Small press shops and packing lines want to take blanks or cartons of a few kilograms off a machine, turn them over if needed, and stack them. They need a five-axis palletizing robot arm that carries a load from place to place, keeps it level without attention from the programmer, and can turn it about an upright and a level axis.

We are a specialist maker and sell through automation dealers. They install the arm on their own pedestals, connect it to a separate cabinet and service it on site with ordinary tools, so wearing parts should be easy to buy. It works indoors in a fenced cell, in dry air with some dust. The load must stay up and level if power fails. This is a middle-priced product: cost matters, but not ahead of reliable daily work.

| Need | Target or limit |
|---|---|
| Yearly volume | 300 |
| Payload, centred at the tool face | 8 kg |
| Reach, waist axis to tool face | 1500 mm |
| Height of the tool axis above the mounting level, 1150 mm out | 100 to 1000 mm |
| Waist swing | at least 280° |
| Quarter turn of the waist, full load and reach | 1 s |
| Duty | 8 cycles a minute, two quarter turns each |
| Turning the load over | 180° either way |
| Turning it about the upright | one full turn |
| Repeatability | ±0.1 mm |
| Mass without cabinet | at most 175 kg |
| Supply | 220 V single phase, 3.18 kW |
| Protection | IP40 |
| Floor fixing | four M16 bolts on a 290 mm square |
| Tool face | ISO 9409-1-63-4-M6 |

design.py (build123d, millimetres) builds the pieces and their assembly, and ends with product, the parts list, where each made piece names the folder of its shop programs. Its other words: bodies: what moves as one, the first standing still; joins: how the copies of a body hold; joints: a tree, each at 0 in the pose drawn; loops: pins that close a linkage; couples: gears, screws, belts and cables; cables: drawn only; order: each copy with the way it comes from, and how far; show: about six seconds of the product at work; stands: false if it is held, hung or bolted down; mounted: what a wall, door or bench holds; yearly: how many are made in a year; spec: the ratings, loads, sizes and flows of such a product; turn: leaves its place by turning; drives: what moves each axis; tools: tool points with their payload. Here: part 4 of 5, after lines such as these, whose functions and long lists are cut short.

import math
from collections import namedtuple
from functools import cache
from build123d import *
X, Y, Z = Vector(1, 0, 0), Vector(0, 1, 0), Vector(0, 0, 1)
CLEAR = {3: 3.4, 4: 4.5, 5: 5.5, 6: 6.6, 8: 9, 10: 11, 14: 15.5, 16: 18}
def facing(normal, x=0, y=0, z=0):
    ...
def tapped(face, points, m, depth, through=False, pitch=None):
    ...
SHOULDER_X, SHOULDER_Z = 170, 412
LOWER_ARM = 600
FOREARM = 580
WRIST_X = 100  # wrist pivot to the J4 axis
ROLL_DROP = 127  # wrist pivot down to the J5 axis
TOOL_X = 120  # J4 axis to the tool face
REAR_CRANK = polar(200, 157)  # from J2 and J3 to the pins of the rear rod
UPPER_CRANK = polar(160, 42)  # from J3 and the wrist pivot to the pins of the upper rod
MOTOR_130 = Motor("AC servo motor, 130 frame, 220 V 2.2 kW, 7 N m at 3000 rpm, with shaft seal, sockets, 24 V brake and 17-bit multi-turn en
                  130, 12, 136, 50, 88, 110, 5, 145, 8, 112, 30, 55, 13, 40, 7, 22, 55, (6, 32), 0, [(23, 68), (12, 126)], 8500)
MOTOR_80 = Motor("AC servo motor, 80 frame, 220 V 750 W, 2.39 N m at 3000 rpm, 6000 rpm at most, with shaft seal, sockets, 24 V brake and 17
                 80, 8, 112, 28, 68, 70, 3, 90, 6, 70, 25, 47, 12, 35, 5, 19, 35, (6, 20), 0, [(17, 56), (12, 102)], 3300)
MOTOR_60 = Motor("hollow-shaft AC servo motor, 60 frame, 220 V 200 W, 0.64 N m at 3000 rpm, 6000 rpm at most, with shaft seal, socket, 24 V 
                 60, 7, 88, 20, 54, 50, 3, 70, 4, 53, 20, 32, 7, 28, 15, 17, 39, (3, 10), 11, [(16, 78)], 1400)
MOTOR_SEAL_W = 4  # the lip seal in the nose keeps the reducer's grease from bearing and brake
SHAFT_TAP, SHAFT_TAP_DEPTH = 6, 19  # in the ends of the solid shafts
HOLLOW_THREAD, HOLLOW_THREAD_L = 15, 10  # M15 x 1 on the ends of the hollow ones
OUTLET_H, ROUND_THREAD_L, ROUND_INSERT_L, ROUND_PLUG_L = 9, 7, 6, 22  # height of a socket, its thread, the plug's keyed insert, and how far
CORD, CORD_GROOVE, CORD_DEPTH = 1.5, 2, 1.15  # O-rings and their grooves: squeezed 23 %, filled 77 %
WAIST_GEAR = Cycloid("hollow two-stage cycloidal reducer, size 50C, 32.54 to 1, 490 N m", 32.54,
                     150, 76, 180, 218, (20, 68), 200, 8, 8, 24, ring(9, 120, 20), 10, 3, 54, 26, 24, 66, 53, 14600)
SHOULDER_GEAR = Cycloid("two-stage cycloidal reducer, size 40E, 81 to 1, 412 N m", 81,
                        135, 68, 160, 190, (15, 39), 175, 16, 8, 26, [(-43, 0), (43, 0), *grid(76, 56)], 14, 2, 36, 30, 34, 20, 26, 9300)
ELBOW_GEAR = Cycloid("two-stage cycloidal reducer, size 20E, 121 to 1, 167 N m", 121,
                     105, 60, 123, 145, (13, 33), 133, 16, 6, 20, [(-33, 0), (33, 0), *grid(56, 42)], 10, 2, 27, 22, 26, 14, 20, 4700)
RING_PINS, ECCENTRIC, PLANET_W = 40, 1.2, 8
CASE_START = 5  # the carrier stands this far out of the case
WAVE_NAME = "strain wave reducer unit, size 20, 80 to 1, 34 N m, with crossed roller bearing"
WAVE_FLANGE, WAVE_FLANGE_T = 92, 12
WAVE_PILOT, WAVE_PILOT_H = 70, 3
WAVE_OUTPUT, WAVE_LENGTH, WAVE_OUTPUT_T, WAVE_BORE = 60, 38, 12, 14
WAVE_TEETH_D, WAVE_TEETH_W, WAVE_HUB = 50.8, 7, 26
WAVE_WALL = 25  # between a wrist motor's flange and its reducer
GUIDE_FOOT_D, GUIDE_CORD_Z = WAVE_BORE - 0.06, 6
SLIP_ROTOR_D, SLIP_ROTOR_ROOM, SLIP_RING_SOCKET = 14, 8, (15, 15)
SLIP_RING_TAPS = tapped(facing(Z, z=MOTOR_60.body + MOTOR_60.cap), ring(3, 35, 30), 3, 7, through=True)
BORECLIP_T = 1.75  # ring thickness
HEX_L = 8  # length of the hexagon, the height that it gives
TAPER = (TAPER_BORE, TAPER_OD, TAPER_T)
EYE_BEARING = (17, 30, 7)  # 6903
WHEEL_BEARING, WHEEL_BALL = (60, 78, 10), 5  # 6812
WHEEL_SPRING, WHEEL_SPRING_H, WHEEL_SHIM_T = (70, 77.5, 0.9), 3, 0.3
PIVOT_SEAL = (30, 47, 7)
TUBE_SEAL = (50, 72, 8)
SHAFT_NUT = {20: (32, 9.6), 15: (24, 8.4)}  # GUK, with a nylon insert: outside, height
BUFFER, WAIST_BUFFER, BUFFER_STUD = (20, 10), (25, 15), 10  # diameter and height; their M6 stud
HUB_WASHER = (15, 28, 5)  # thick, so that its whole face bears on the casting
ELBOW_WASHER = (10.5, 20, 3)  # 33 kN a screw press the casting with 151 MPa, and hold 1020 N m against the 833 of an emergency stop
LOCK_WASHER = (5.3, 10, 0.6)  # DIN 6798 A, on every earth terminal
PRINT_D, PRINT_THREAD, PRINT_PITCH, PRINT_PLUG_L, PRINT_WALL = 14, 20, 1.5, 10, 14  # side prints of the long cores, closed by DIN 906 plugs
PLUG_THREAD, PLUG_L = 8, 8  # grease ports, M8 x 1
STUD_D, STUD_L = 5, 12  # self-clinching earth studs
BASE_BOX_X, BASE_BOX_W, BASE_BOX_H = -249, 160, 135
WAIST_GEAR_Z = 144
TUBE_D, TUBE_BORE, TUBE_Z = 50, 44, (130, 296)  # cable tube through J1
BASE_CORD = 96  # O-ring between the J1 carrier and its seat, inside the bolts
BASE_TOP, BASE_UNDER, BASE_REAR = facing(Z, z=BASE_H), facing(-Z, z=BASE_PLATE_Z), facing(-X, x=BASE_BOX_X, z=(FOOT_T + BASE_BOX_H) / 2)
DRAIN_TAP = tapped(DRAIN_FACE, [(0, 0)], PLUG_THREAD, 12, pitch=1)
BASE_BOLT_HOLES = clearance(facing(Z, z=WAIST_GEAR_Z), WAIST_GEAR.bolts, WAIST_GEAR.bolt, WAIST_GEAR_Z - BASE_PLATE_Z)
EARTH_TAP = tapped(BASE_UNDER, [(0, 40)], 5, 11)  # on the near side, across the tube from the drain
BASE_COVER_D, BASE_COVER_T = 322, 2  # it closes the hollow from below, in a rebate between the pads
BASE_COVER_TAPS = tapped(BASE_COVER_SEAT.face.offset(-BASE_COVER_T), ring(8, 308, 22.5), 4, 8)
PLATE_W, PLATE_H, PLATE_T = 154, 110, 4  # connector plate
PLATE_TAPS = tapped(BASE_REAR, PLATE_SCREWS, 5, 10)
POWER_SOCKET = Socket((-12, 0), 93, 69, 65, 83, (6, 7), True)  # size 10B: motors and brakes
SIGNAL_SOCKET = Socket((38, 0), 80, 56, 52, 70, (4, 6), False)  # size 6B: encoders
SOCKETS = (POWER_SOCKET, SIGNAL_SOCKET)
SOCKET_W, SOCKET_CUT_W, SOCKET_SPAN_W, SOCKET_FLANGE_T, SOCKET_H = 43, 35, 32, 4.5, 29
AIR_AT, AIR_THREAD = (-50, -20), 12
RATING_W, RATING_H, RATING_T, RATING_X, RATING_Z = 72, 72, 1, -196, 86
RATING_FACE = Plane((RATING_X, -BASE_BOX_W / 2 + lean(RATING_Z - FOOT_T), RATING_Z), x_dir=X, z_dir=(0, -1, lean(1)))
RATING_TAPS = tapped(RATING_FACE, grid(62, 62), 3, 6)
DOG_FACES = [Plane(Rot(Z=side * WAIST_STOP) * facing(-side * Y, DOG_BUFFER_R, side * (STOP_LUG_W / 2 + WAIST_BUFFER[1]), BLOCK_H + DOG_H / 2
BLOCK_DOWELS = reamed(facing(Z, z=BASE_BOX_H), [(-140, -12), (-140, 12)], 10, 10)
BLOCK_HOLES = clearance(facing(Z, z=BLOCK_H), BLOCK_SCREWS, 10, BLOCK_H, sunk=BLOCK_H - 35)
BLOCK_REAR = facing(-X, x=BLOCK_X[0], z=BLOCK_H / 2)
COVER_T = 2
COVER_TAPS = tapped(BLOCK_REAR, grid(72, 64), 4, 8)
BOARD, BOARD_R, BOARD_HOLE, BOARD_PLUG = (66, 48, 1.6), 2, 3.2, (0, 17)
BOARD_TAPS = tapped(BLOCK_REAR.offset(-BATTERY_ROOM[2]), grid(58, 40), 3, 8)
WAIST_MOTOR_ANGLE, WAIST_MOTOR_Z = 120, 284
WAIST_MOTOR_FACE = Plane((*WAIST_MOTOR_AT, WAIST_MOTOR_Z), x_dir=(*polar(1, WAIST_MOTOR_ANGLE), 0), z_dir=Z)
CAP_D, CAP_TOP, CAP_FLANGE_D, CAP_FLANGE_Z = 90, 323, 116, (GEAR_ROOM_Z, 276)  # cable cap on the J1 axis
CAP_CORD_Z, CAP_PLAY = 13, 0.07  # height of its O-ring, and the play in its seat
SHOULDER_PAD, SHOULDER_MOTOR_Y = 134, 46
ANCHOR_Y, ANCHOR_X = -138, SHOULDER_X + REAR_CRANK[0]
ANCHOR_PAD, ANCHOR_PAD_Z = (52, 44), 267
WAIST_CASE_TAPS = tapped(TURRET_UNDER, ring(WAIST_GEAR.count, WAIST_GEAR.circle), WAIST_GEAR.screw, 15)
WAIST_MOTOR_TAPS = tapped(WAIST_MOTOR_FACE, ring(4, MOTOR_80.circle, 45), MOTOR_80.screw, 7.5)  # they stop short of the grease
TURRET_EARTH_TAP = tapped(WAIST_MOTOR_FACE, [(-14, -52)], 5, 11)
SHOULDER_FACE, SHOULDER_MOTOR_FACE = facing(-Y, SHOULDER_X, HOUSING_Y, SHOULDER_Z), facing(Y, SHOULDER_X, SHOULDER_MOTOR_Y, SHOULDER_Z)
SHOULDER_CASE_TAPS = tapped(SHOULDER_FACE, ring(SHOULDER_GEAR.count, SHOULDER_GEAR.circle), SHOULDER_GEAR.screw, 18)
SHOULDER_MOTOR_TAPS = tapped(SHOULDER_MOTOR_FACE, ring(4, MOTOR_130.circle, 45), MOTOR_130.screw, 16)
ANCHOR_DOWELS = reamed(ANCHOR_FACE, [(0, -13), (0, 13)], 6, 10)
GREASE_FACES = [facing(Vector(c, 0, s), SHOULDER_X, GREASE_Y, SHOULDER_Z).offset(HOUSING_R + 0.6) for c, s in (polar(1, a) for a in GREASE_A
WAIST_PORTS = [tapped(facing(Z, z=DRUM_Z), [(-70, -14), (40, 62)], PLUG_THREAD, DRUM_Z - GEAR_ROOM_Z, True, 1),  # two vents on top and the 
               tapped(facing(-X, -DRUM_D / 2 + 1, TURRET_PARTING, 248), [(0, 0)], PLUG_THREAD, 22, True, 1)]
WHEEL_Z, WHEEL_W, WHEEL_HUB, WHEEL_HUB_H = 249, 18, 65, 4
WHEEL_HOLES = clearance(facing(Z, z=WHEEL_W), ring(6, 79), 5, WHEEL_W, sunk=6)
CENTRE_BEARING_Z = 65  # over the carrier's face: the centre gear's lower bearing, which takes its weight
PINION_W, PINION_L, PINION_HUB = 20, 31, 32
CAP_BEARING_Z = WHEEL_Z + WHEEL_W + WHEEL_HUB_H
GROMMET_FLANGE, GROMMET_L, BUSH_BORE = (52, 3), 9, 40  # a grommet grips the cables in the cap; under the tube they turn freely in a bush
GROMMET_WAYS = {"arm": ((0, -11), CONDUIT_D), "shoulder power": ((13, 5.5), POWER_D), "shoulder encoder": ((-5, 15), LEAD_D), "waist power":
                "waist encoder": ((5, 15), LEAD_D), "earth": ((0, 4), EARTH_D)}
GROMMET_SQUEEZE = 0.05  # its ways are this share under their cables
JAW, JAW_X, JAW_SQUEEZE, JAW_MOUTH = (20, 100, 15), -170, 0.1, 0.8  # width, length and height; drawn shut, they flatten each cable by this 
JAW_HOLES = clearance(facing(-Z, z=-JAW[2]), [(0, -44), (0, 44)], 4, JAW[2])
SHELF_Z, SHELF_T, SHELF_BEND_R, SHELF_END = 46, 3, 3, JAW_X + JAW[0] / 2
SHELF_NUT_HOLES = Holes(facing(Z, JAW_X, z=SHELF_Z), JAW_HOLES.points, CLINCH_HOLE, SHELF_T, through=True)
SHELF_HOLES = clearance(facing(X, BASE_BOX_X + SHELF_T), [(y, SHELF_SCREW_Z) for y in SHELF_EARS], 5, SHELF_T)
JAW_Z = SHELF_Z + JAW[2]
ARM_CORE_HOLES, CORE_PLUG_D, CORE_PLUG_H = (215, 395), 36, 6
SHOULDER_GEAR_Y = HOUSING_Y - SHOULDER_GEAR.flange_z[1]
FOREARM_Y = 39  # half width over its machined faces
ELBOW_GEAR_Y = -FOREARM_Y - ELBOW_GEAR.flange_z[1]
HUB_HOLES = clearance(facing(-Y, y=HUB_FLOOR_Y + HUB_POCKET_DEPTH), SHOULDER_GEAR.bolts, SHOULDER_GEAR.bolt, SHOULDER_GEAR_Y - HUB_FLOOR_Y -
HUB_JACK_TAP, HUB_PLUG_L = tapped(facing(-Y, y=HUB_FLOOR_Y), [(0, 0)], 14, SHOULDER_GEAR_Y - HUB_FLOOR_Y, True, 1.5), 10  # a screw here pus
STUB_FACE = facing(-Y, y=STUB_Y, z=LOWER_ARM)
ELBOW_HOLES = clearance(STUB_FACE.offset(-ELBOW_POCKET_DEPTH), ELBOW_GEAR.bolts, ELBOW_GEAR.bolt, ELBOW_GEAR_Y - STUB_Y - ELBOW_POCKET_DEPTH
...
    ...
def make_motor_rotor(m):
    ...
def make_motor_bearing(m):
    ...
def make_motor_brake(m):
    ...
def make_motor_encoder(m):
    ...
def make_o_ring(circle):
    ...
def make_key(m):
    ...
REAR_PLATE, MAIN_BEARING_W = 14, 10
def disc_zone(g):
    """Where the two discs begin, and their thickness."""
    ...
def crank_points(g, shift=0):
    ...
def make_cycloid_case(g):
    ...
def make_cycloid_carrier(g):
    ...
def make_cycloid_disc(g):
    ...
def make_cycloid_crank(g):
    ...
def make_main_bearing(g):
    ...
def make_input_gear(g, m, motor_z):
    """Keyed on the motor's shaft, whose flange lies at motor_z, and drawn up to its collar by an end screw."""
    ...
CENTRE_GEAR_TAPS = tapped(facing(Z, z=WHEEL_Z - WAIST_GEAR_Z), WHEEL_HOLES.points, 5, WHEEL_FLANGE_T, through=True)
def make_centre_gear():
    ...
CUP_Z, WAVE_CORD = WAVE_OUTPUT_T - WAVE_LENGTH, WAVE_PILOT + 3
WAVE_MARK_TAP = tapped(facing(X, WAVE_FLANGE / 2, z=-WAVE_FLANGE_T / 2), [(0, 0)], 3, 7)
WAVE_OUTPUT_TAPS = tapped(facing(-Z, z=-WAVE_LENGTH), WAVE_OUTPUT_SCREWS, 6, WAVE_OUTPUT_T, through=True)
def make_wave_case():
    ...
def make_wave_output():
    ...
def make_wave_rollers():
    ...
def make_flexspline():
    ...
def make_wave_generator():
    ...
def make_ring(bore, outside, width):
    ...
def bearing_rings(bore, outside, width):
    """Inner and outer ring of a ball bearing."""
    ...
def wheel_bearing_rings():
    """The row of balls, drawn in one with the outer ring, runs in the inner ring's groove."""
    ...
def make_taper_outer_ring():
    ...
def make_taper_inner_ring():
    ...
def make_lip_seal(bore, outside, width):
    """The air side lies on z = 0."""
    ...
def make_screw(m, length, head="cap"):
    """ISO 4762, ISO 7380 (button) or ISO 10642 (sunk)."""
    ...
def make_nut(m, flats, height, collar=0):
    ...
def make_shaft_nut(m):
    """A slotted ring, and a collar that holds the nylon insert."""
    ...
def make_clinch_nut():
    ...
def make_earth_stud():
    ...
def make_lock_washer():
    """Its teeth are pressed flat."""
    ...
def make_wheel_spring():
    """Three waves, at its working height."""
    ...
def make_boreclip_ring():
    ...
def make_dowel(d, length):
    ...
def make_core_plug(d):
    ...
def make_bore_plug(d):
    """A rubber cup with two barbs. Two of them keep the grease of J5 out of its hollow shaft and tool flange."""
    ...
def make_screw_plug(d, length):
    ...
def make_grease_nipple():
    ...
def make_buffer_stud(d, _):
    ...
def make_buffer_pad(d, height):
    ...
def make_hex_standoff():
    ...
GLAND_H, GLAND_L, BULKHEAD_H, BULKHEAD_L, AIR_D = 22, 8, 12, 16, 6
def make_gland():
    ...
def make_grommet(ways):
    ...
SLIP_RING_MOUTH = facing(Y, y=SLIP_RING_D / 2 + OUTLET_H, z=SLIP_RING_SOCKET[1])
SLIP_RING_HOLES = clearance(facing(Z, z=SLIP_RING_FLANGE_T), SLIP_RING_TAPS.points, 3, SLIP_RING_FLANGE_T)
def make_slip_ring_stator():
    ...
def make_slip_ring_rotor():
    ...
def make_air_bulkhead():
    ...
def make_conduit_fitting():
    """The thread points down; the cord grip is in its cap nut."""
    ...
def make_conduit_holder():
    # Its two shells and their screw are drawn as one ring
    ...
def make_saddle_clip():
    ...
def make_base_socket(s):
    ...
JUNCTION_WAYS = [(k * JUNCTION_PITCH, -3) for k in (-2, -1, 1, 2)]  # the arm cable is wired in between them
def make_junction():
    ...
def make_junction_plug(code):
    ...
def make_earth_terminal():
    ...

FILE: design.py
# ---------------------------------------------------------------- where the pieces stand

SHOULDER = Vector(SHOULDER_X, 0, SHOULDER_Z)
ELBOW = SHOULDER + Z * LOWER_ARM
WRIST = ELBOW + X * FOREARM
CROSSING = WRIST + X * WRIST_X - Z * ROLL_DROP
REAR, UPPER = (Vector(x, ROD_Y, z) for x, z in (REAR_CRANK, UPPER_CRANK))
ROD_PINS = [SHOULDER + REAR, ELBOW + REAR, ELBOW + UPPER, WRIST + UPPER]

ARM_AT, FOREARM_AT, CARRIER_AT, ROLL_AT = Pos(SHOULDER), Pos(ELBOW), Pos(WRIST), Pos(CROSSING)
BLOCK_AT, ANCHOR_AT = Pos(Z * BASE_BOX_H), Pos(ANCHOR_X, 0, ANCHOR_PAD_Z)
PLATE_AT, CAP_AT = BASE_REAR.location, Pos(Z * CAP_FLANGE_Z[0])
WAIST_GEAR_AT = Pos(Z * WAIST_GEAR_Z)
SHOULDER_GEAR_AT = ARM_AT * facing(Y, y=SHOULDER_GEAR_Y).location
ELBOW_GEAR_AT = FOREARM_AT * facing(Y, y=ELBOW_GEAR_Y).location
ELBOW_CASE_AT = ELBOW_GEAR_AT * Rot(Z=180 / ELBOW_GEAR.count)
WHEEL_AT = Rot(Z=WAIST_MOTOR_ANGLE)
WAVES_AT = [CARRIER_AT * Pos(WRIST_X, 0, TURN_FACE_Z), ROLL_AT * Plane(ROLL_FACE.origin, x_dir=Z, z_dir=-X).location]
WRIST_ROTORS = [at * Pos(Z * WAVE_WALL) for at in WAVES_AT]
SMALL_MOTORS = [at * Rot(Z=90) for at in WRIST_ROTORS]
ARM_ROTORS = [WAIST_MOTOR_FACE.location, FOREARM_AT * ELBOW_MOTOR_FACE.location]
MIDDLE_MOTORS = [at * Rot(Z=angle) for at, angle in zip(ARM_ROTORS, (-90, 90))]
SHOULDER_ROTOR = SHOULDER_MOTOR_FACE.location
LARGE_MOTORS = [SHOULDER_ROTOR * Rot(Z=180)]
SLIP_RING_AT = SMALL_MOTORS[0] * SLIP_RING_TAPS.face.location
SHOULDER_OUTLETS, WAIST_OUTLETS, ELBOW_OUTLETS, TURN_OUTLETS, ROLL_OUTLETS = (
    [at * mouth.location for mouth in outlets(m)] for at, m in zip(LARGE_MOTORS + MIDDLE_MOTORS + SMALL_MOTORS, (MOTOR_130, MOTOR_80, MOTOR_80, MOTOR_60, MOTOR_60)))
SLIP_RING_OUTLET = SLIP_RING_AT * SLIP_RING_MOUTH.location
PINION_AT = ARM_ROTORS[0] * Pos(Z * -(MOTOR_80.collar + PINION_L))
EYES_AT = [facing(way, *p).location for p, way in zip(ROD_PINS, (Y, Y, Y, -Y))]
EYE_CAPS_AT = [at * facing(-Z, z=EYE_L / 2).location for at in EYES_AT]
EYE_BEARINGS_AT = [at * Pos(Z * (EYE_LIP - EYE_L / 2 + k * EYE_BEARING[2])) for at in EYES_AT for k in (0, 1)]
EYE_WASHERS_AT = [at * Pos(Z * EYE_BEARING[2]) for at in EYE_BEARINGS_AT[1::2]]
ROD_PINS_AT = [facing(Y, p.X, BOSS_Y[0], p.Z).location for p in ROD_PINS[:3]]
LUG_PIN_AT = CARRIER_AT * LUG_BORE.face.location
LUG_WASHER_AT = CARRIER_AT * LUG_SPOT.face.offset(-LUG_SPOT.steps[0][1]).location
STUB_AT = ARM_AT * STUB_FACE.location
ROCKER_CAP_AT = FOREARM_AT * facing(Y, y=ROCKER_HUB_Y[0]).location
TAPERS_AT = [FOREARM_AT * facing(Y, y=ROCKER_CUP_Y[1]).location, FOREARM_AT * facing(-Y, y=ROCKER_CUP_Y[0]).location,
             *(CARRIER_AT * facing(side * Y, y=side * TIP_CUP_Y).location for side in (-1, 1))]
BORECLIPS_AT = [FOREARM_AT * facing(Y, y=ROCKER_CUP_Y[0]).location, *(at * Pos(Z * -BORECLIP_T) for at in TAPERS_AT[2:])]

PIVOT_SEALS_AT = [FOREARM_AT * facing(-Y, y=ROCKER_HUB_Y[1] - 1).location, *(CARRIER_AT * facing(-side * Y, y=side * (FOREARM_Y - 1)).location for side in (-1, 1))]
WRIST_PIN_AT = CARRIER_AT * facing(Y, y=-EAR_Y).location
STOP_AT = FOREARM_AT * Pos(STOP_X, STOP_Y, 0)
BUFFERS_AT = [*(holes.face.location for holes in SHOULDER_BUFFER_TAPS), STOP_AT * STOP_BUFFER_TAP.face.location]
WAIST_BUFFERS_AT = [BLOCK_AT * face.location for face in DOG_FACES]
SPINE_AT = FOREARM_AT * SPINE.location
BOX_AT = SPINE_AT * Pos(X * BOX_X)
FITTING_PLACE = BOX_AT * BOX_NEAR.location * Pos(*FITTING_AT)
JUNCTION_PLACE = BOX_AT * Plane((JUNCTION_AT[0], BOX_Y[0] + SHEET, JUNCTION_AT[1]), x_dir=-X, z_dir=Y).location
PLUGS_AT = [JUNCTION_PLACE * Pos(x, y, JUNCTION[2]) for x, y in JUNCTION_WAYS]
FRONT_WAYS_AT = [BOX_AT * BOX_FRONT.location * Pos(y, z) for y, z in BOX_FRONT_WAYS]
GLANDS_AT = [*FRONT_WAYS_AT[:2], *(BOX_AT * BOX_REAR.location * Pos(-y, z) for y, z in BOX_REAR_WAYS)]
AIR_PLACES = [PLATE_AT * Pos(*AIR_AT, PLATE_T), FRONT_WAYS_AT[2]]
SOCKETS_AT = [PLATE_AT * Pos(*socket.at, PLATE_T) for socket in SOCKETS]
HOLDERS_AT = [ARM_AT * holes.face.location for holes in HOLDER_TAPS]
BOARD_AT = BLOCK_AT * BOARD_TAPS.face.location * Pos(Z * HEX_L)
STUDS_AT = [BOX_AT * at * Rot(X=180) for holes in (BOX_STUD_HOLE, LID_STUD_HOLE) for at in places(holes)]
EARTHS_AT = [*(at * Rot(Z=180) for at in (*places(EARTH_TAP), *places(TURRET_EARTH_TAP), BOX_AT * Pos(*BOX_EARTH_AT, BRACKET_Z))),
             *(at * Pos(Z * SHEET) * Rot(Z=angle) for at, angle in zip(STUDS_AT, (0, 90)))]
EARTH_WASHERS_AT = [at * Pos(Z) for at in EARTHS_AT]
EARTH_HEADS_AT = [at * Pos(Z * LOCK_WASHER[2]) for at in EARTH_WASHERS_AT]
CLINCH_AT = [*(BOX_AT * at * Rot(X=180) for holes in (BOX_NUT_HOLES, *BRACKET_NUT_HOLES) for at in places(holes, -holes.depth)),
             *(at * Rot(X=180) for at in places(SHELF_NUT_HOLES, -SHELF_T))]
JAWS_AT = [Pos(JAW_X, 0, JAW_Z) * Rot(Y=angle) for angle in (0, 180)]
WHEEL_SPRING_AT = Pos(Z * (CAP_BEARING_Z + WHEEL_BEARING[2]))
MOTOR_COVER_AT = SMALL_MOTORS[1] * SLIP_RING_TAPS.face.location
GUIDE_AT = WAVES_AT[0] * Pos(Z * -WAVE_LENGTH)
MARKS_AT = [WAVES_AT[0] * Pos(Z * WAVE_MARK_TAP.face.origin.Z), ROLL_AT * Pos(Z * MARK_TAP.face.origin.Z)]
TOOL_AT = ROLL_AT * facing(X, TOOL_X).location
FLIP = Rot(X=180)


def screws(at, holes, m, length, head="cap", lift=0):
    """A screw in each of these holes, its head lift above their face."""
    screw = make_screw(m, length, head)
    return [at * place * screw for place in places(holes, lift - (holes.counterbore[1] if holes.counterbore else 0))]


def each(locations, piece):
    return [at * piece for at in locations]


def motor_bearings(motors, m):
    return each([at * Pos(Z * z) for at in motors for z in (2, shields(m)[1])], make_motor_bearing(m))


def motor_cords(motors, m):
    return each([at * Pos(Z * (CORD_DEPTH - CORD / 2)) for at in motors], make_o_ring(cord_circle(m)))


def motor_seals(motors, m):
    return each([at * Pos(Z * (MOTOR_SEAL_W - m.pilot_h)) * FLIP for at in motors], make_lip_seal(m.journal, m.seal, MOTOR_SEAL_W))


def discs(at, g):
    return each([at * Pos(side * ECCENTRIC, 0, z) for side, z in zip((1, -1), disc_zone(g)[0])], make_cycloid_disc(g))


def cranks(at, g):
    return each([at * Pos(*p) for p in crank_points(g)], make_cycloid_crank(g))


def main_bearings(at, g):
    return each([at * Pos(Z * z) for z in (g.plate - MAIN_BEARING_W - 1, g.length - REAR_PLATE + 1)], make_main_bearing(g))


def oil_seal(at, g):
    return at * Pos(Z * CASE_START) * make_lip_seal(g.carrier - 1, g.body - 10, min(7, g.plate - MAIN_BEARING_W - 1.5 - CASE_START))


def case_cord(at, g):
    return at * Pos(Z * (g.flange_z[1] + 4)) * make_o_ring(g.body - 2 * CORD_DEPTH + CORD)


def flange_t(g):
    return g.flange_z[1] - g.flange_z[0]


if __name__ == "__main__":
    wheel_rings, eye_rings = wheel_bearing_rings(), bearing_rings(*EYE_BEARING)
    origin = Pos()
    assembly = Compound(children=[
        make_base(),  # Base-1
        Pos(Z * TUBE_Z[0]) * make_cable_tube(),  # Cable tube-1
        Pos(Z * (WAIST_GEAR_Z + CORD / 2 - CORD_DEPTH)) * make_o_ring(BASE_CORD),  # Base O-ring-1
        *each(EARTHS_AT, make_earth_terminal()),  # Earth terminal
        *each(EARTH_WASHERS_AT, make_lock_washer()),  # Lock washer
        *each(EARTH_HEADS_AT[:2], make_screw(5, 10)),  # Earth screw
        BASE_COVER_TAPS.face.location * make_base_cover(),  # Base cover-1
        *screws(origin, BASE_COVER_TAPS, 4, 8, "button", BASE_COVER_T),  # Base cover screw
        PLATE_AT * make_connector_plate(),  # Connector plate-1
        *screws(origin, PLATE_TAPS, 5, 10, "button", PLATE_T),  # Plate screw
        SOCKETS_AT[0] * make_base_socket(POWER_SOCKET),  # Power socket-1
        SOCKETS_AT[1] * make_base_socket(SIGNAL_SOCKET),  # Base socket-1
        *screws(PLATE_AT, SOCKET_TAPS, 4, 8, lift=SOCKET_FLANGE_T),  # Socket screw
        make_clamp_shelf(),  # Clamp shelf-1
        *screws(origin, SHELF_HOLES, 5, 8),  # Shelf screw
        *each(JAWS_AT, make_clamp_jaw()),  # Clamp jaw
        *screws(JAWS_AT[1], JAW_HOLES, 4, 35),  # Jaw screw
        RATING_FACE.location * make_rating_plate(),  # Rating plate-1
        *screws(origin, RATING_TAPS, 3, 6, "button", RATING_T),  # Rating screw
        BLOCK_AT * make_stop_block(),  # Stop block-1
        *screws(BLOCK_AT, BLOCK_HOLES, 10, 50),  # Block screw
        *each(places(BLOCK_DOWELS, -BLOCK_DOWELS.depth), make_dowel(10, 20)),  # Block dowel
        *each([BLOCK_AT * p for p in places(BOARD_TAPS)], make_hex_standoff()),  # Standoff
        BOARD_AT * make_battery_board(),  # Battery board-1
        *screws(BLOCK_AT, BOARD_TAPS, 3, 6, "button", HEX_L + BOARD[2]),  # Board screw
        BLOCK_AT * BLOCK_REAR.location * make_battery_cover(),  # Battery cover-1
        *screws(BLOCK_AT, COVER_TAPS, 4, 8, "button", COVER_T),  # Cover screw
        *each(WAIST_BUFFERS_AT, make_buffer_stud(*WAIST_BUFFER)),  # Waist buffer stud
        *each(WAIST_BUFFERS_AT, make_buffer_pad(*WAIST_BUFFER)),  # Waist buffer pad
        *each(BUFFERS_AT, make_buffer_stud(*BUFFER)),  # Buffer stud
        *each(BUFFERS_AT, make_buffer_pad(*BUFFER)),  # Buffer pad

        WAIST_GEAR_AT * make_cycloid_case(WAIST_GEAR),  # Waist reducer case-1
        WAIST_GEAR_AT * make_cycloid_carrier(WAIST_GEAR),  # Waist reducer carrier-1
        *discs(WAIST_GEAR_AT, WAIST_GEAR),  # Waist reducer disc
        *cranks(WAIST_GEAR_AT, WAIST_GEAR),  # Waist reducer crank
        *main_bearings(WAIST_GEAR_AT, WAIST_GEAR),  # Waist reducer bearing
        oil_seal(WAIST_GEAR_AT, WAIST_GEAR),  # Waist reducer seal-1
        case_cord(WAIST_GEAR_AT, WAIST_GEAR),  # Waist reducer O-ring-1
        WAIST_GEAR_AT * WHEEL_AT * make_centre_gear(),  # Waist reducer centre gear-1
        WAIST_GEAR_AT * Pos(Z * CENTRE_BEARING_Z) * wheel_rings[0],  # Waist reducer inner ring-1
        WAIST_GEAR_AT * Pos(Z * CENTRE_BEARING_Z) * wheel_rings[1],  # Waist reducer outer ring-1
        *screws(origin, BASE_BOLT_HOLES._replace(face=BASE_UNDER), 10, 35),  # Waist carrier screw
        *screws(origin, WAIST_CASE_TAPS, 8, 60, lift=flange_t(WAIST_GEAR)),  # Waist case screw
        WHEEL_AT * Pos(Z * WHEEL_Z) * make_waist_wheel(),  # Waist wheel-1
        *screws(WHEEL_AT * Pos(Z * WHEEL_Z), WHEEL_HOLES, 5, 20),  # Wheel screw
        Pos(Z * CAP_BEARING_Z) * wheel_rings[0],  # Wheel bearing inner ring-1
        Pos(Z * CAP_BEARING_Z) * wheel_rings[1],  # Wheel bearing outer ring-1
        WHEEL_SPRING_AT * make_wheel_spring(),  # Wheel spring-1
        WHEEL_SPRING_AT * Pos(Z * WHEEL_SPRING_H) * make_ring(*WHEEL_SPRING[:2], WHEEL_SHIM_T),  # Wheel shim-1
        CAP_AT * make_cable_cap(),  # Cable cap-1
        CAP_AT * Pos(Z * CAP_BORE.steps[1][1]) * FLIP * make_lip_seal(*TUBE_SEAL),  # Tube seal-1
        CAP_AT * Pos(Z * CAP_CORD_Z) * make_o_ring(CAP_D - 2 * CORD_DEPTH + CORD),  # Cap O-ring-1
        *screws(CAP_AT, CAP_HOLES, 4, 10, "sunk"),  # Cap screw
        Pos(Z * CAP_TOP) * make_grommet([(at, (1 - GROMMET_SQUEEZE) * d) for at, d in GROMMET_WAYS.values()]),  # Grommet-1
        BASE_UNDER.location * make_grommet([((0, 0), BUSH_BORE)]),  # Tube bush-1
        PINION_AT * make_waist_pinion(),  # Waist pinion-1
        PINION_AT * FLIP * make_ring(6.6, 28, 3),  # Pinion washer-1
        PINION_AT * FLIP * Pos(Z * 3) * make_screw(6, 20),  # Pinion screw-1
        make_turret(),  # Turret-1
        GREASE_FACES[0].location * make_grease_nipple(),  # Grease nipple-1
        *each([GREASE_FACES[1].offset(-1).location, *(at for p in WAIST_PORTS for at in places(p, -1)), *(FOREARM_AT * p for p in places(ELBOW_PORTS)), *places(DRAIN_TAP, -1)], make_screw_plug(PLUG_THREAD, PLUG_L)),  # Grease plug

        *each(LARGE_MOTORS, make_motor_frame(MOTOR_130)),  # Large motor frame
        *each(LARGE_MOTORS, make_motor_cap(MOTOR_130)),  # Large motor cap
        *each(LARGE_MOTORS, make_motor_stator(MOTOR_130)),  # Large motor stator
        *each(LARGE_MOTORS, make_motor_brake(MOTOR_130)),  # Large motor brake
        *each(LARGE_MOTORS, make_motor_encoder(MOTOR_130)),  # Large motor encoder
        *motor_bearings(LARGE_MOTORS, MOTOR_130),  # Large motor bearing
        *motor_cords(LARGE_MOTORS, MOTOR_130),  # Large motor O-ring
        *motor_seals(LARGE_MOTORS, MOTOR_130),  # Large motor seal
        SHOULDER_ROTOR * make_motor_rotor(MOTOR_130),  # Large motor rotor-1
        SHOULDER_ROTOR * key_seat(MOTOR_130).location * make_key(MOTOR_130),  # Large key-1
        *each(MIDDLE_MOTORS, make_motor_frame(MOTOR_80)),  # Middle motor frame
        *each(MIDDLE_MOTORS, make_motor_cap(MOTOR_80)),  # Middle motor cap
        *each(MIDDLE_MOTORS, make_motor_stator(MOTOR_80)),  # Middle motor stator
        *each(MIDDLE_MOTORS, make_motor_brake(MOTOR_80)),  # Middle motor brake
        *each(MIDDLE_MOTORS, make_motor_encoder(MOTOR_80)),  # Middle motor encoder
        *motor_bearings(MIDDLE_MOTORS, MOTOR_80),  # Middle motor bearing
        *motor_cords(MIDDLE_MOTORS, MOTOR_80),  # Middle motor O-ring
        *motor_seals(MIDDLE_MOTORS, MOTOR_80),  # Middle motor seal
        *each(ARM_ROTORS, make_motor_rotor(MOTOR_80)),  # Middle motor rotor
        *each([at * key_seat(MOTOR_80).location for at in ARM_ROTORS], make_key(MOTOR_80)),  # Middle key
        *each(SMALL_MOTORS, make_motor_frame(MOTOR_60)),  # Small motor frame
        *each(SMALL_MOTORS, make_motor_cap(MOTOR_60)),  # Small motor cap
        *each(SMALL_MOTORS, make_motor_stator(MOTOR_60)),  # Small motor stator
        *each(SMALL_MOTORS, make_motor_brake(MOTOR_60)),  # Small motor brake
        *each(SMALL_MOTORS, make_motor_encoder(MOTOR_60)),  # Small motor encoder
        *motor_bearings(SMALL_MOTORS, MOTOR_60),  # Small motor bearing
        *motor_cords(SMALL_MOTORS, MOTOR_60),  # Small motor O-ring
        *motor_seals(SMALL_MOTORS, MOTOR_60),  # Small motor seal
        *each(WRIST_ROTORS, make_motor_rotor(MOTOR_60)),  # Small motor rotor
        *each([at * key_seat(MOTOR_60).location for at in WRIST_ROTORS], make_key(MOTOR_60)),  # Small key
        SHOULDER_OUTLETS[0] * make_round_plug(MOTOR_130.sockets[0][0]),  # Large power plug-1
        *each([WAIST_OUTLETS[0], ELBOW_OUTLETS[0]], make_round_plug(MOTOR_80.sockets[0][0])),  # Middle power plug
        *each([WAIST_OUTLETS[1], ELBOW_OUTLETS[1], SHOULDER_OUTLETS[1]], make_round_plug(MOTOR_80.sockets[1][0])),  # Encoder plug
        *each(TURN_OUTLETS + ROLL_OUTLETS, make_round_plug(MOTOR_60.sockets[0][0])),  # Small motor plug
        *screws(origin, SHOULDER_MOTOR_TAPS, 8, 25, lift=MOTOR_130.flange),  # Large motor screw
        *screws(origin, WAIST_MOTOR_TAPS, 6, 14, lift=MOTOR_80.flange),  # Waist motor screw
        *screws(FOREARM_AT, ELBOW_MOTOR_TAPS, 6, 20, lift=MOTOR_80.flange),  # Elbow motor screw
        *screws(CARRIER_AT, TURN_MOTOR_TAPS, 4, 16, lift=MOTOR_60.flange),  # Small motor screw
        *screws(ROLL_AT, ROLL_MOTOR_TAPS, 4, 16, lift=MOTOR_60.flange),  # Small motor screw

        SHOULDER_GEAR_AT * make_cycloid_case(SHOULDER_GEAR),  # Shoulder reducer case-1
        SHOULDER_GEAR_AT * make_cycloid_carrier(SHOULDER_GEAR),  # Shoulder reducer carrier-1
        *discs(SHOULDER_GEAR_AT, SHOULDER_GEAR),  # Shoulder reducer disc
        *cranks(SHOULDER_GEAR_AT, SHOULDER_GEAR),  # Shoulder reducer crank
        *main_bearings(SHOULDER_GEAR_AT, SHOULDER_GEAR),  # Shoulder reducer bearing
        oil_seal(SHOULDER_GEAR_AT, SHOULDER_GEAR),  # Shoulder reducer seal-1
        case_cord(SHOULDER_GEAR_AT, SHOULDER_GEAR),  # Shoulder reducer O-ring-1
        SHOULDER_GEAR_AT * make_input_gear(SHOULDER_GEAR, MOTOR_130, SHOULDER_MOTOR_Y - SHOULDER_GEAR_Y),  # Shoulder reducer input gear-1
        SHOULDER_GEAR_AT * Pos(Z * (SHOULDER_GEAR.length + 1)) * FLIP * make_screw(6, 45),  # Shoulder end screw-1
        *screws(origin, SHOULDER_CASE_TAPS, 8, 40, lift=flange_t(SHOULDER_GEAR)),  # Shoulder case screw
        ARM_AT * make_lower_arm(),  # Lower arm-1
        *each([ARM_AT * at for at in places(HUB_HOLES)], make_ring(*HUB_WASHER)),  # Hub washer
        *screws(ARM_AT, HUB_HOLES, 14, 40, lift=HUB_WASHER[2]),  # Shoulder carrier screw
        ARM_AT * HUB_JACK_TAP.face.location * make_screw_plug(HUB_JACK_TAP.d, HUB_PLUG_L),  # Hub plug-1
        *each([*(ARM_AT * at for holes in ARM_PRINT_TAPS for at in places(holes, -1.5)), *(FOREARM_AT * at for at in places(FOREARM_PRINT_TAPS, -0.5))], make_screw_plug(PRINT_THREAD, PRINT_PLUG_L)),  # Print plug
        *each([ARM_AT * seat.face.offset(CORE_PLUG_H - seat.steps[1][1]).location for seat in ARM_PLUG_SEATS], make_core_plug(CORE_PLUG_D)),  # Arm core plug
        *each(HOLDERS_AT, make_conduit_holder()),  # Conduit holder

        ELBOW_CASE_AT * make_cycloid_case(ELBOW_GEAR),  # Elbow reducer case-1
        ELBOW_GEAR_AT * make_cycloid_carrier(ELBOW_GEAR),  # Elbow reducer carrier-1
        *discs(ELBOW_GEAR_AT, ELBOW_GEAR),  # Elbow reducer disc
        *cranks(ELBOW_GEAR_AT, ELBOW_GEAR),  # Elbow reducer crank
        *main_bearings(ELBOW_GEAR_AT, ELBOW_GEAR),  # Elbow reducer bearing
        oil_seal(ELBOW_GEAR_AT, ELBOW_GEAR),  # Elbow reducer seal-1
        case_cord(ELBOW_GEAR_AT, ELBOW_GEAR),  # Elbow reducer O-ring-1
        ELBOW_GEAR_AT * make_input_gear(ELBOW_GEAR, MOTOR_80, FOREARM_Y - ELBOW_GEAR_Y),  # Elbow reducer input gear-1
        ELBOW_GEAR_AT * Pos(Z * (ELBOW_GEAR.length + 1)) * FLIP * make_screw(6, 30),  # Elbow end screw-1
        *screws(FOREARM_AT, ELBOW_CASE_TAPS, 6, 30, lift=flange_t(ELBOW_GEAR)),  # Elbow case screw
        *each([ARM_AT * at for at in places(ELBOW_HOLES)], make_ring(*ELBOW_WASHER)),  # Elbow washer
        *screws(ARM_AT, ELBOW_HOLES, 10, 30, lift=ELBOW_WASHER[2]),  # Elbow carrier screw
        FOREARM_AT * make_forearm(),  # Forearm-1
        *each([FOREARM_AT * seat.face.offset(CORE_PLUG_H - seat.steps[1][1]).location for seat in FOREARM_PLUG_SEATS], make_core_plug(FOREARM_PLUG_D)),  # Forearm core plug
        STOP_AT * make_rod_stop(),  # Rod stop-1
        *screws(STOP_AT, STOP_HOLES, 6, 25),  # Stop screw
        *each([SPINE_AT * Pos(x, CLIP_Y) for x in CLIP_X], make_saddle_clip()),  # Saddle clip
        *screws(FOREARM_AT, CLIP_TAPS, 4, 8, "button", 1),  # Clip screw

        BOX_AT * make_box_floor(),  # Box floor-1
        BOX_AT * make_box_bracket(),  # Box bracket-1
        *screws(FOREARM_AT, BRACKET_TAPS, 5, 12, "button", BRACKET_Z),  # Bracket screw
        EARTH_HEADS_AT[2] * make_screw(5, 16),  # Box earth screw-1
        BOX_AT * make_elbow_box(),  # Elbow box-1
        BOX_AT * make_box_lid(),  # Box lid-1
        BOX_AT * make_lid_seal(),  # Lid seal-1
        *each(STUDS_AT, make_earth_stud()),  # Earth stud
        *each(EARTH_HEADS_AT[3:], make_nut(STUD_D, 8, 4.7, 1.5)),  # Earth nut
        *each(CLINCH_AT, make_clinch_nut()),  # Clinch nut
        *screws(BOX_AT, BRACKET_NUT_HOLES[0], 4, 8, "button", SHEET),  # Box screw
        *screws(BOX_AT, BOX_NUT_HOLES._replace(points=BOX_LID_SCREWS + BOX_FOOT_SCREWS), 4, 8, "button", SHEET),  # Lid screw
        JUNCTION_PLACE * make_junction(),  # Socket strip-1
        PLUGS_AT[0] * make_junction_plug(JUNCTION_CODES[0]),  # Keyed plug-1
        PLUGS_AT[1] * make_junction_plug(JUNCTION_CODES[1]),  # Keyed plug B-1
        PLUGS_AT[2] * make_junction_plug(JUNCTION_CODES[2]),  # Keyed plug C-1
        PLUGS_AT[3] * make_junction_plug(JUNCTION_CODES[3]),  # Keyed plug D-1
        *screws(BOX_AT, sheet_holes(BOX_NEAR, BOX_JUNCTION_SCREWS, CLEAR[4]), 4, 10, "button"),  # Strip screw
        FITTING_PLACE * make_conduit_fitting(),  # Conduit fitting-1
        FITTING_PLACE * FLIP * Pos(Z * SHEET) * make_nut(FITTING_THREAD, *PANEL_NUT[FITTING_THREAD]),  # Elbow nut-1
        *each(GLANDS_AT, make_gland()),  # Gland
        *each(AIR_PLACES, make_air_bulkhead()),  # Air bulkhead
        *each([at * FLIP * Pos(Z * t) for at, t in zip(AIR_PLACES + GLANDS_AT, [PLATE_T] + 5 * [SHEET])], make_nut(GLAND_THREAD, *PANEL_NUT[GLAND_THREAD])),  # Panel nut

        ANCHOR_AT * make_rod_anchor(),  # Rod anchor-1
        *each(places(ANCHOR_DOWELS, -ANCHOR_DOWELS.depth), make_dowel(6, 20)),  # Anchor dowel
        *screws(ANCHOR_AT, ANCHOR_HOLES, 6, 25),  # Anchor screw
        STUB_AT * make_rocker_shaft(),  # Rocker shaft-1
        *screws(STUB_AT, STUB_HOLES, 6, 20),  # Shaft screw
        FOREARM_AT * make_rocker(),  # Rocker-1
        *each(TAPERS_AT, make_taper_outer_ring()),  # Taper bearing outer ring
        *each(TAPERS_AT, make_taper_inner_ring()),  # Taper bearing inner ring

        *each(BORECLIPS_AT, make_boreclip_ring()),  # Bore circlip
        *each(PIVOT_SEALS_AT, make_lip_seal(*PIVOT_SEAL)),  # Pivot seal
        STUB_AT * Pos(Z * STUB_NUT_Z) * make_shaft_nut(20),  # Rocker nut-1
        ROCKER_CAP_AT * make_rocker_cap(),  # Rocker cap-1
        *screws(ROCKER_CAP_AT, ROCKER_CAP_HOLES, 4, 16, "sunk"),  # Rocker cap screw
        Plane(ROD_PINS[0], x_dir=Z, z_dir=Y).location * make_rear_rod(),  # Rear rod-1
        Plane(ROD_PINS[2], x_dir=X, z_dir=Y).location * make_upper_rod(),  # Upper rod-1
        *each(EYES_AT, make_rod_eye()),  # Rod eye
        *each(EYE_BEARINGS_AT, eye_rings[0]),  # Eye bearing inner ring
        *each(EYE_BEARINGS_AT, eye_rings[1]),  # Eye bearing outer ring
        *each(ROD_PINS_AT, make_rod_pin()),  # Rod pin
        *[screw for at in ROD_PINS_AT for screw in screws(at, ROD_PIN_HOLES, 4, 12, "sunk")],  # Pin screw
        LUG_PIN_AT * make_lug_pin(),  # Lug pin-1
        LUG_WASHER_AT * make_ring(8.4, 26, 4),  # Lug washer-1
        LUG_WASHER_AT * Pos(Z * 4) * make_screw(8, 20, "button"),  # Lug screw-1
        *each(EYE_WASHERS_AT, make_ring(10.5, 20, 2)),  # Pin washer
        *each([at * Pos(Z * 2) for at in EYE_WASHERS_AT], make_nut(PIN_THREAD, 16, 8.4, 3)),  # Pin nut
        *each(EYE_CAPS_AT, make_eye_cap()),  # Eye cap
        *[screw for at in EYE_CAPS_AT for screw in screws(at, EYE_CAP_HOLES, 3, 10, "sunk")],  # Eye cap screw

        CARRIER_AT * make_wrist_carrier(),  # Wrist carrier-1
        WRIST_PIN_AT * make_wrist_pin(),  # Wrist pin-1
        *screws(WRIST_PIN_AT, WRIST_PIN_HOLES, 4, 12, "sunk"),  # Wrist pin screw
        WRIST_PIN_AT * Pos(Z * WRIST_NUT_Z) * FLIP * make_wrist_sleeve(),  # Wrist sleeve-1
        WRIST_PIN_AT * Pos(Z * WRIST_NUT_Z) * make_shaft_nut(20),  # Pivot nut-1
        *each(WAVES_AT, make_wave_case()),  # Wave reducer case
        *each(WAVES_AT, make_wave_rollers()),  # Wave reducer rollers
        *each([at * Pos(Z * (CORD / 2 - CORD_DEPTH)) for at in WAVES_AT], make_o_ring(WAVE_CORD)),  # Wave reducer O-ring
        *each(WAVES_AT, make_wave_output()),  # Wave reducer output
        *each(WAVES_AT, make_flexspline()),  # Flexspline
        *each(WAVES_AT, make_wave_generator()),  # Wave generator
        *each([at * FLIP * Pos(Z * (WAVE_TEETH_W - WAVE_PILOT_H)) for at in WAVES_AT], make_shaft_nut(HOLLOW_THREAD)),  # Generator nut
        *screws(CARRIER_AT, TURN_CASE_TAPS, 5, 20, lift=WAVE_FLANGE_T),  # Wave case screw
        *screws(ROLL_AT, ROLL_CASE_TAPS, 5, 20, lift=WAVE_FLANGE_T),  # Wave case screw
        GUIDE_AT * make_guide_tube(),  # Guide tube-1
        GUIDE_AT * Pos(Z * GUIDE_CORD_Z) * make_o_ring(WAVE_BORE - 2 * CORD_DEPTH + CORD),  # Guide O-ring-1
        SLIP_RING_AT * make_slip_ring_stator(),  # Slip ring stator-1
        WRIST_ROTORS[0] * SLIP_RING_TAPS.face.location * make_slip_ring_rotor(),  # Slip ring rotor-1
        *screws(SLIP_RING_AT, SLIP_RING_HOLES, 3, 8),  # Slip ring screw
        SLIP_RING_OUTLET * make_round_plug(SLIP_RING_SOCKET[0]),  # Slip ring plug-1
        WAVES_AT[1] * Pos(Z * (1 - WAVE_LENGTH)) * FLIP * make_bore_plug(WAVE_BORE),  # Output plug-1
        WRIST_ROTORS[1] * Pos(Z * (1 - MOTOR_60.shaft_end)) * FLIP * make_bore_plug(MOTOR_60.bore),  # Shaft plug-1
        MOTOR_COVER_AT * make_motor_cover(),  # Motor cover-1
        *screws(SMALL_MOTORS[1], SLIP_RING_TAPS, 3, 8, "button", COVER_T),  # Motor cover screw
        ROLL_AT * make_roll_housing(),  # Roll housing-1
        *screws(ROLL_AT, NECK_HOLES, 6, 20),  # Output screw
        TOOL_AT * make_tool_flange(),  # Tool flange-1
        TOOL_AT * Pos(Z * -TOOL_PILOT_H) * make_adapter_ring(),  # Adapter ring-1
        *screws(TOOL_AT, TOOL_HOLES, 6, 20),  # Output screw
        *each(MARKS_AT, make_zero_mark()),  # Zero mark
        *[screw for at in MARKS_AT for screw in screws(at, MARK_HOLE, 3, 10, "button")],  # Mark screw
    ])


# ---------------------------------------------------------------- the product

RED, BLACK, ANODISED = "#d9201f paint", "#1c1c1e paint", "black anodised"


def made(name, material, finish, **more):
    return {name: {"folder": name.lower().replace(" ", "_"), "material": material, "finish": finish, **more}}


def bought(name, sold_as, material=None, finish=None, grams=None, threads=(), **more):
    given = {"material": material, "finish": finish, "grams": grams and round(grams, 1), "threads": list(threads), **more}
    return {name: {"bought": sold_as, **{key: value for key, value in given.items() if value}}}


def thread(d, pitch, z0, z1, male=True):
    return {"male": male, "d": d, "pitch": pitch, "from": [0, 0, z0], "to": [0, 0, z1]}


def threads_of(holes):
    return [{"male": False, "d": holes.d, "pitch": holes.pitch, "from": list(at.position), "to": list((at * Pos(Z * -holes.depth)).position)} for at in places(holes)]


def round_pitch(d):
    return 0.75 if d == 16 else 1


def socket_thread(d, mouth):
    return {**thread(d, round_pitch(d), 0, 0), "from": list(mouth.origin), "to": list(mouth.offset(-ROUND_THREAD_L).origin)}


def round_plug_piece(name, d, rating):
    sold_as = f"keyed circular plug M{d} x {round_pitch(d):g} with coupling nut and cord grip, {rating}"
    return bought(name, sold_as, "nickel-plated zinc and PA6", "black plastic", d * d / 11, [thread(d, round_pitch(d), 1 - ROUND_THREAD_L, 0, False)])


def motor_pieces(size, m):
    end = thread(HOLLOW_THREAD, 1, -m.shaft_end, HOLLOW_THREAD_L - m.shaft_end) if m.bore else thread(SHAFT_TAP, 1, -m.shaft_end, SHAFT_TAP_DEPTH - m.shaft_end, False)
    threads = {"rotor": [end], "frame": [socket_thread(d, mouth) for (d, _), mouth in zip(m.sockets, outlets(m))], "cap": threads_of(SLIP_RING_TAPS) * bool(m.bore)}
    parts = [("frame", "aluminium", "#262628 paint", 0.24), ("cap", "PA6", "black plastic", 0.025), ("stator", "electrical steel and copper", "copper", 0.36),
             ("brake", "steel", "zinc steel", 0.14),
             ("encoder", "FR4", "green plastic", 0.004), ("bearing", "bearing steel", "ground steel", 0.015), ("O-ring", "rubber NBR", "black rubber", 0.0002),
             ("seal", "rubber NBR", "black rubber", 0.001), ("rotor", "steel and magnets", "bright steel", 0.2)]
    pieces = bought(f"{size} key", f"parallel key DIN6885 A {m.key[0]} x {m.key[0]} x {m.key[1]}, steel C45", "steel C45", "bright steel", 0.0074 * m.key[0] ** 2 * m.key[1])
    for part, material, finish, share in parts:
        pieces |= bought(f"{size} motor {part}", m.name, material, finish, share * m.grams, threads.get(part, ()))
    return pieces


def cycloid_pieces(joint, g, crank_grams, gear, gear_grams, gear_threads=()):
    taps = threads_of(tapped(facing(-Z), g.bolts, g.bolt, g.plate - 2))
    parts = [("case", "chrome" if g is WAIST_GEAR else "bright steel", 0.33, ()), ("carrier", "blackened steel", 0.34, taps), ("disc", "ground steel", 0.08, ()),
             ("crank", "ground steel", crank_grams / g.grams, ()),
             ("bearing", "ground steel", 0.03, ()), (gear, "ground steel", gear_grams / g.grams, gear_threads)]
    pieces = bought(f"{joint} reducer seal", g.name, "rubber NBR", "black rubber", 0.004 * g.grams) | bought(f"{joint} reducer O-ring", g.name, "rubber NBR", "black rubber", 1)
    for part, finish, share, threads in parts:
        pieces |= bought(f"{joint} reducer {part}", g.name, "hardened alloy steel", finish, share * g.grams, threads)
    return pieces


def seal_piece(name, size):
    return bought(name, "rotary shaft seal {} x {} x {}, type A, nbr".format(*size), "rubber NBR", "black rubber", size[1] * size[2] / 22)


# Screws are set with medium thread locker, but for those of covers, and the earth screws, which have serrated lock washers. Threads that open into grease take sealant.
SCREWS = {"Earth screw": "ISO4762 M5x10", "Plate screw": "ISO7380 M5x10", "Socket screw": "ISO4762 M4x8", "Rating screw": "ISO7380 M3x6", "Block screw": "ISO4762 M10x50",
          "Board screw": "ISO7380 M3x6", "Cover screw": "ISO7380 M4x8", "Waist carrier screw": "ISO4762 M10x35", "Waist case screw": "ISO4762 M8x60", "Wheel screw": "ISO4762 M5x20",
          "Cap screw": "ISO10642 M4x10", "Pinion screw": "ISO4762 M6x20", "Large motor screw": "ISO4762 M8x25", "Waist motor screw": "ISO4762 M6x14",
          "Elbow motor screw": "ISO4762 M6x20", "Small motor screw": "ISO4762 M4x16",
          "Shoulder end screw": "ISO4762 M6x45", "Shoulder case screw": "ISO4762 M8x40", "Shoulder carrier screw": "ISO4762 M14x40", "Elbow end screw": "ISO4762 M6x30",
          "Elbow case screw": "ISO4762 M6x30", "Elbow carrier screw": "ISO4762 M10x30", "Stop screw": "ISO4762 M6x25", "Clip screw": "ISO7380 M4x8", "Bracket screw": "ISO7380 M5x12",
          "Box screw": "ISO7380 M4x8", "Lid screw": "ISO7380 M4x8", "Strip screw": "ISO7380 M4x10", "Anchor screw": "ISO4762 M6x25", "Shaft screw": "ISO4762 M6x20",
          "Rocker cap screw": "ISO10642 M4x16", "Pin screw": "ISO10642 M4x12", "Lug screw": "ISO7380 M8x20", "Eye cap screw": "ISO10642 M3x10", "Wrist pin screw": "ISO10642 M4x12",
          "Wave case screw": "ISO4762 M5x20", "Output screw": "ISO4762 M6x20", "Mark screw": "ISO7380 M3x10", "Anchor dowel": "ISO2338 6x20", "Pin washer": "ISO7089 M10",
          "Pin nut": "ISO7040 M10", "Clinch nut": "CLINCH M4", "Block dowel": "ISO2338 10x20", "Slip ring screw": "ISO4762 M3x8", "Motor cover screw": "ISO7380 M3x8",
          "Base cover screw": "ISO7380 M4x8", "Shelf screw": "ISO4762 M5x8", "Jaw screw": "ISO4762 M4x35", "Box earth screw": "ISO4762 M5x16", "Earth stud": "STUD M5x12",
          "Earth nut": "ISO7040 M5"}
BRIGHT_SCREWS = ("Shoulder carrier screw", "Shaft screw", "Waist case screw", "Anchor screw", "Large motor screw", "Pin screw", "Wave case screw", "Stop screw")
BUFFER_NAME, STRIP_NAME = "rubber buffer 20 x 10 with M6 x 10 stud", "socket strip with four latching 12-way plugs, coded A to D, 250 V 8 A"
WAIST_BUFFER_NAME = "polyurethane buffer 25 x 15 with M6 x 10 stud"
SLIP_RING_NAME = "capsule slip ring, 22 mm, 4 ways of 5 A and 8 gold-plated signal ways of 2 A, 250 V, with M15 socket and drive dogs"
PIVOT_NUT_NAME = "self-locking shaft nut with nylon insert, GUK M20 x 1, 32 x 9.6"
KEYED_PLUGS = ("Keyed plug", "Keyed plug B", "Keyed plug C", "Keyed plug D")
TAPER_NAME, WHEEL_BEARING_NAME = "taper roller bearing 30204, 20 x 47 x 15.25", "thin section bearing 60 x 78 x 10, radial, 11.4 kN"

PIECES = {
    **made("Base", "cast iron", BLACK), **made("Turret", "ductile iron", RED), **made("Lower arm", "aluminium A356", RED), **made("Forearm", "aluminium A356", RED),
    **made("Wrist carrier", "aluminium A356", RED), **made("Roll housing", "aluminium A356", RED), **made("Rocker", "aluminium A356", BLACK),
    **made("Cable tube", "steel C45", "bright steel"), **made("Cable cap", "aluminium 6061-T6", ANODISED), **made("Guide tube", "aluminium 6061-T6", ANODISED),
    **made("Waist wheel", "case-hardening steel 16MnCr5", "ground steel"), **made("Waist pinion", "case-hardening steel 16MnCr5", "ground steel"),
    **made("Rod anchor", "mild steel S235", BLACK), **made("Rear rod", "structural steel S355", BLACK), **made("Upper rod", "structural steel S355", BLACK), **made("Rod eye", "mild steel S235", BLACK),
    **made("Rod pin", "alloy steel 42CrMo4", "blackened steel"), **made("Lug pin", "alloy steel 42CrMo4", "blackened steel"),
    **made("Wrist pin", "alloy steel 42CrMo4", "blackened steel", threads=[thread(TAPER[0], 1, WRIST_NUT_Z - 1, WRIST_PIN_END)]), **made("Wrist sleeve", "alloy steel 42CrMo4", "blackened steel"),
    **made("Rocker shaft", "alloy steel 42CrMo4", "blackened steel", threads=[thread(TAPER[0], 1, STUB_NUT_Z, STUB_END)]), **made("Tool flange", "steel C45", "blackened steel"), **made("Adapter ring", "steel C45", "blackened steel"),
    **made("Rocker cap", "aluminium 6061-T6", ANODISED), **made("Eye cap", "aluminium 6061-T6", ANODISED),
    **made("Stop block", "aluminium 6061-T6", "#4a4a4c paint"), **made("Rod stop", "aluminium 6061-T6", ANODISED), **made("Zero mark", "aluminium 6061-T6", ANODISED),
    **made("Connector plate", "steel DC01", BLACK), **made("Battery cover", "steel DC01", "#4a4a4c paint"), **made("Rating plate", "aluminium 5052-H32", "#3a3a3c paint"),
    **made("Elbow box", "steel DC01", BLACK), **made("Box lid", "steel DC01", BLACK), **made("Box bracket", "steel DC01", BLACK), **made("Battery board", "FR4", "green plastic"),
    **made("Box floor", "steel DC01", BLACK), **made("Motor cover", "steel DC01", BLACK), **made("Base cover", "galvanised steel DX51D", "zinc steel"),
    **made("Clamp shelf", "galvanised steel DX51D", "zinc steel"), **made("Clamp jaw", "aluminium 6061-T6", "aluminium"),
    **motor_pieces("Large", MOTOR_130), **motor_pieces("Middle", MOTOR_80), **motor_pieces("Small", MOTOR_60),
    **cycloid_pieces("Waist", WAIST_GEAR, 260, "centre gear", 690, threads_of(CENTRE_GEAR_TAPS)), **cycloid_pieces("Shoulder", SHOULDER_GEAR, 300, "input gear", 280),
    **cycloid_pieces("Elbow", ELBOW_GEAR, 160, "input gear", 145),
    **bought("Waist reducer outer ring", WAIST_GEAR.name, "bearing steel", "ground steel", 60), **bought("Waist reducer inner ring", WAIST_GEAR.name, "bearing steel", "ground steel", 43),
    **bought("Wave reducer case", WAVE_NAME, "alloy steel", "bright steel", 590, threads_of(WAVE_MARK_TAP)), **bought("Wave reducer rollers", WAVE_NAME, "bearing steel", "ground steel", 20),
    **bought("Wave reducer output", WAVE_NAME, "bearing steel", "bright steel", 220, threads_of(WAVE_OUTPUT_TAPS)),
    **bought("Wave reducer O-ring", WAVE_NAME, "rubber NBR", "black rubber", 0.5),
    **bought("Flexspline", WAVE_NAME, "alloy steel", "bright steel", 56), **bought("Wave generator", WAVE_NAME, "bearing steel", "bright steel", 94),
    **bought("Taper bearing outer ring", TAPER_NAME, "bearing steel 100Cr6", "ground steel", 40),
    **bought("Taper bearing inner ring", TAPER_NAME, "bearing steel 100Cr6", "ground steel", 80),
    **bought("Wheel bearing outer ring", WHEEL_BEARING_NAME, "bearing steel", "ground steel", 60),
    **bought("Wheel bearing inner ring", WHEEL_BEARING_NAME, "bearing steel", "ground steel", 43),
    **bought("Eye bearing outer ring", "BEARING 6903"), **bought("Eye bearing inner ring", "BEARING 6903"), **seal_piece("Pivot seal", PIVOT_SEAL), **seal_piece("Tube seal", TUBE_SEAL),
    **bought("Rocker nut", PIVOT_NUT_NAME, "steel C45", "zinc steel", 26, [thread(20, 1, 0, SHAFT_NUT[20][1], False)]),
    **bought("Pivot nut", PIVOT_NUT_NAME, "steel C45", "zinc steel", 26, [thread(20, 1, 0, SHAFT_NUT[20][1], False)]),
    **bought("Generator nut", "self-locking shaft nut with nylon insert, GUK M15 x 1, 24 x 8.4", "steel C45", "zinc steel", 13, [thread(15, 1, 0, SHAFT_NUT[15][1], False)]),
    **bought("Hub washer", "hardened washer 15 x 28 x 5, 300 HV", "steel C45", "zinc steel", 17.2),
    **bought("Elbow washer", "hardened washer 10.5 x 20 x 3, 300 HV", "steel C45", "blackened steel", 5.4),
    **bought("Lock washer", "serrated lock washer DIN 6798 A 5.3", "spring steel", "zinc steel", 0.3),
    **bought("Wheel spring", "wave spring washer for bearing 6812, 77.5 x 70 x 0.9, 6.3 free, 115 N at 3", "spring steel", "bright steel", 6.2),
    **bought("Wheel shim", "bearing shim ring 70 x 77.5 x 0.3", "spring steel", "bright steel", 2),
    **bought("Hub plug", "taper screw plug DIN906 M14x1.5, steel, hexagon socket 7", "mild steel S235", "zinc steel", 10, [thread(HUB_JACK_TAP.d, HUB_JACK_TAP.pitch, -HUB_PLUG_L, 0)]),
    **bought("Bore circlip", "bore circlip DIN 472 47 x 1.75, groove 49.5 x 1.85", "spring steel", "blackened spring steel", 6.5, flexible=True),
    **bought("Print plug", "taper screw plug DIN906 M20x1.5, steel, hexagon socket 10", "mild steel S235", RED, 19.3, [thread(PRINT_THREAD, PRINT_PITCH, -PRINT_PLUG_L, 0)]),
    **bought("Pinion washer", "shaft end washer 6.6 x 28 x 3", "steel C45", "blackened steel", 14),
    **bought("Lug washer", "shaft end washer 8.4 x 26 x 4", "steel C45", "blackened steel", 15),
    **bought("Arm core plug", "cup core plug DIN443 36", "zinc steel", RED, 12), **bought("Forearm core plug", "cup core plug DIN443 30", "zinc steel", RED, 9),
    **bought("Output plug", "barbed sealing plug for a 14 mm bore, NBR", "rubber NBR", "black rubber", 1),
    **bought("Shaft plug", "barbed sealing plug for an 11 mm bore, NBR", "rubber NBR", "black rubber", 0.7),
    **bought("Base O-ring", "O-ring 94 x 1.5, NBR 70", "rubber NBR", "black rubber", 0.6), **bought("Cap O-ring", "O-ring 87 x 1.5, NBR 70", "rubber NBR", "black rubber", 0.6),
    **bought("Guide O-ring", "O-ring 11.5 x 1.5, NBR 70", "rubber NBR", "black rubber", 0.1),
    **bought("Lid seal", "self-adhesive EPDM foam strip 4 x 3, 146 long", "foam", "black rubber", 0.3),
    **bought("Grease nipple", "grease nipple M8x1, DIN 71412 A, straight", "brass", "brass", 4.4, [thread(PLUG_THREAD, 1, -5.5, 0)]),
    **bought("Grease plug", "taper screw plug DIN906 M8x1, steel, hexagon socket 4", "mild steel S235", "blackened steel", 2.5, [thread(PLUG_THREAD, 1, -PLUG_L, 0)]),
    **bought("Buffer stud", BUFFER_NAME, "zinc steel", "zinc steel", 5.8, [thread(6, 1, -BUFFER_STUD, 0)]), **bought("Buffer pad", BUFFER_NAME, "rubber", "#c87820 rubber", 2.7),
    **bought("Waist buffer stud", WAIST_BUFFER_NAME, "zinc steel", "zinc steel", 8, [thread(6, 1, -BUFFER_STUD, 0)]), **bought("Waist buffer pad", WAIST_BUFFER_NAME, "TPU", "black rubber", 7),
    **bought("Standoff", "male-female hexagon standoff M3 x 8 + 6, 5.5 across flats, brass", "brass", "brass", 1.8, [thread(3, 0.5, -6, 0), thread(3, 0.5, HEX_L, HEX_L - 6, False)]),
    **bought("Power socket", "heavy-duty connector, size 10B panel housing with keyed 42-way male insert and earth contact, 250 V 10 A", "aluminium", "#3a3a3c paint", 230),
    **bought("Base socket", "heavy-duty connector, size 6B panel housing with keyed 24-way female insert and earth contact, 250 V 10 A", "aluminium", "#3a3a3c paint", 190),
    **round_plug_piece("Large power plug", MOTOR_130.sockets[0][0], "6-way, 630 V 30 A"), **round_plug_piece("Middle power plug", MOTOR_80.sockets[0][0], "6-way, 630 V 14 A"),
    **round_plug_piece("Encoder plug", MOTOR_80.sockets[1][0], "8-way, 30 V 2 A"), **round_plug_piece("Small motor plug", MOTOR_60.sockets[0][0], "4 + 8 ways, 250 V 5 A"),
    **round_plug_piece("Slip ring plug", SLIP_RING_SOCKET[0], "4 + 8 ways, 250 V 5 A"),
    **bought("Slip ring stator", SLIP_RING_NAME, "aluminium", ANODISED, 26, [socket_thread(SLIP_RING_SOCKET[0], SLIP_RING_MOUTH)]),
    **bought("Slip ring rotor", SLIP_RING_NAME, "brass and PA6", "brass", 10),
    **bought("Socket strip", STRIP_NAME, "PA6 V0", "black plastic", 45, threads_of(tapped(facing(-Z), [(x, -y) for x, y in JUNCTION_SCREWS], 4, JUNCTION_THREAD))),
    **{name: bought(name, STRIP_NAME, "PA6 V0", "white plastic", 6)[name] for name in KEYED_PLUGS}, **bought("Earth terminal", "ring terminal M5, 2.5 mm2", "copper", "tin", 1.2),
    **bought("Grommet", "split cable grommet for a 44 mm hole, six ways", "rubber EPDM", "black rubber", 17),
    **bought("Tube bush", "open cable bush for a 44 mm hole, bore 40", "rubber EPDM", "black rubber", 6),
    **bought("Gland", "GLAND M12", finish="black plastic"),
    **bought("Air bulkhead", "push-in bulkhead union for 6 mm tube, M12 x 1.5, 10 bar", "brass", "nickel", 22, [thread(AIR_THREAD, 1.5, -BULKHEAD_L, 0)]),
    **bought("Panel nut", "hex lock nut M12x1.5, 15 across flats, 3 high", "brass", "nickel", 2, [thread(GLAND_THREAD, 1.5, 0, 3, False)]),
    **bought("Conduit fitting", "straight conduit fitting M25 x 1.5 for 16 mm conduit, with cord grip", "PA6", "black plastic", 42, [thread(FITTING_THREAD, 1.5, -10, 0)]),
    **bought("Elbow nut", "hex lock nut M25x1.5, 30 across flats, 4 high", "brass", "nickel", 9, [thread(FITTING_THREAD, 1.5, 0, 4, False)]),
    **bought("Conduit holder", "conduit clamp 16 on a hexagon post, M6 stud", "zinc steel", "zinc steel", 28, [thread(6, 1, -8, 0)]),
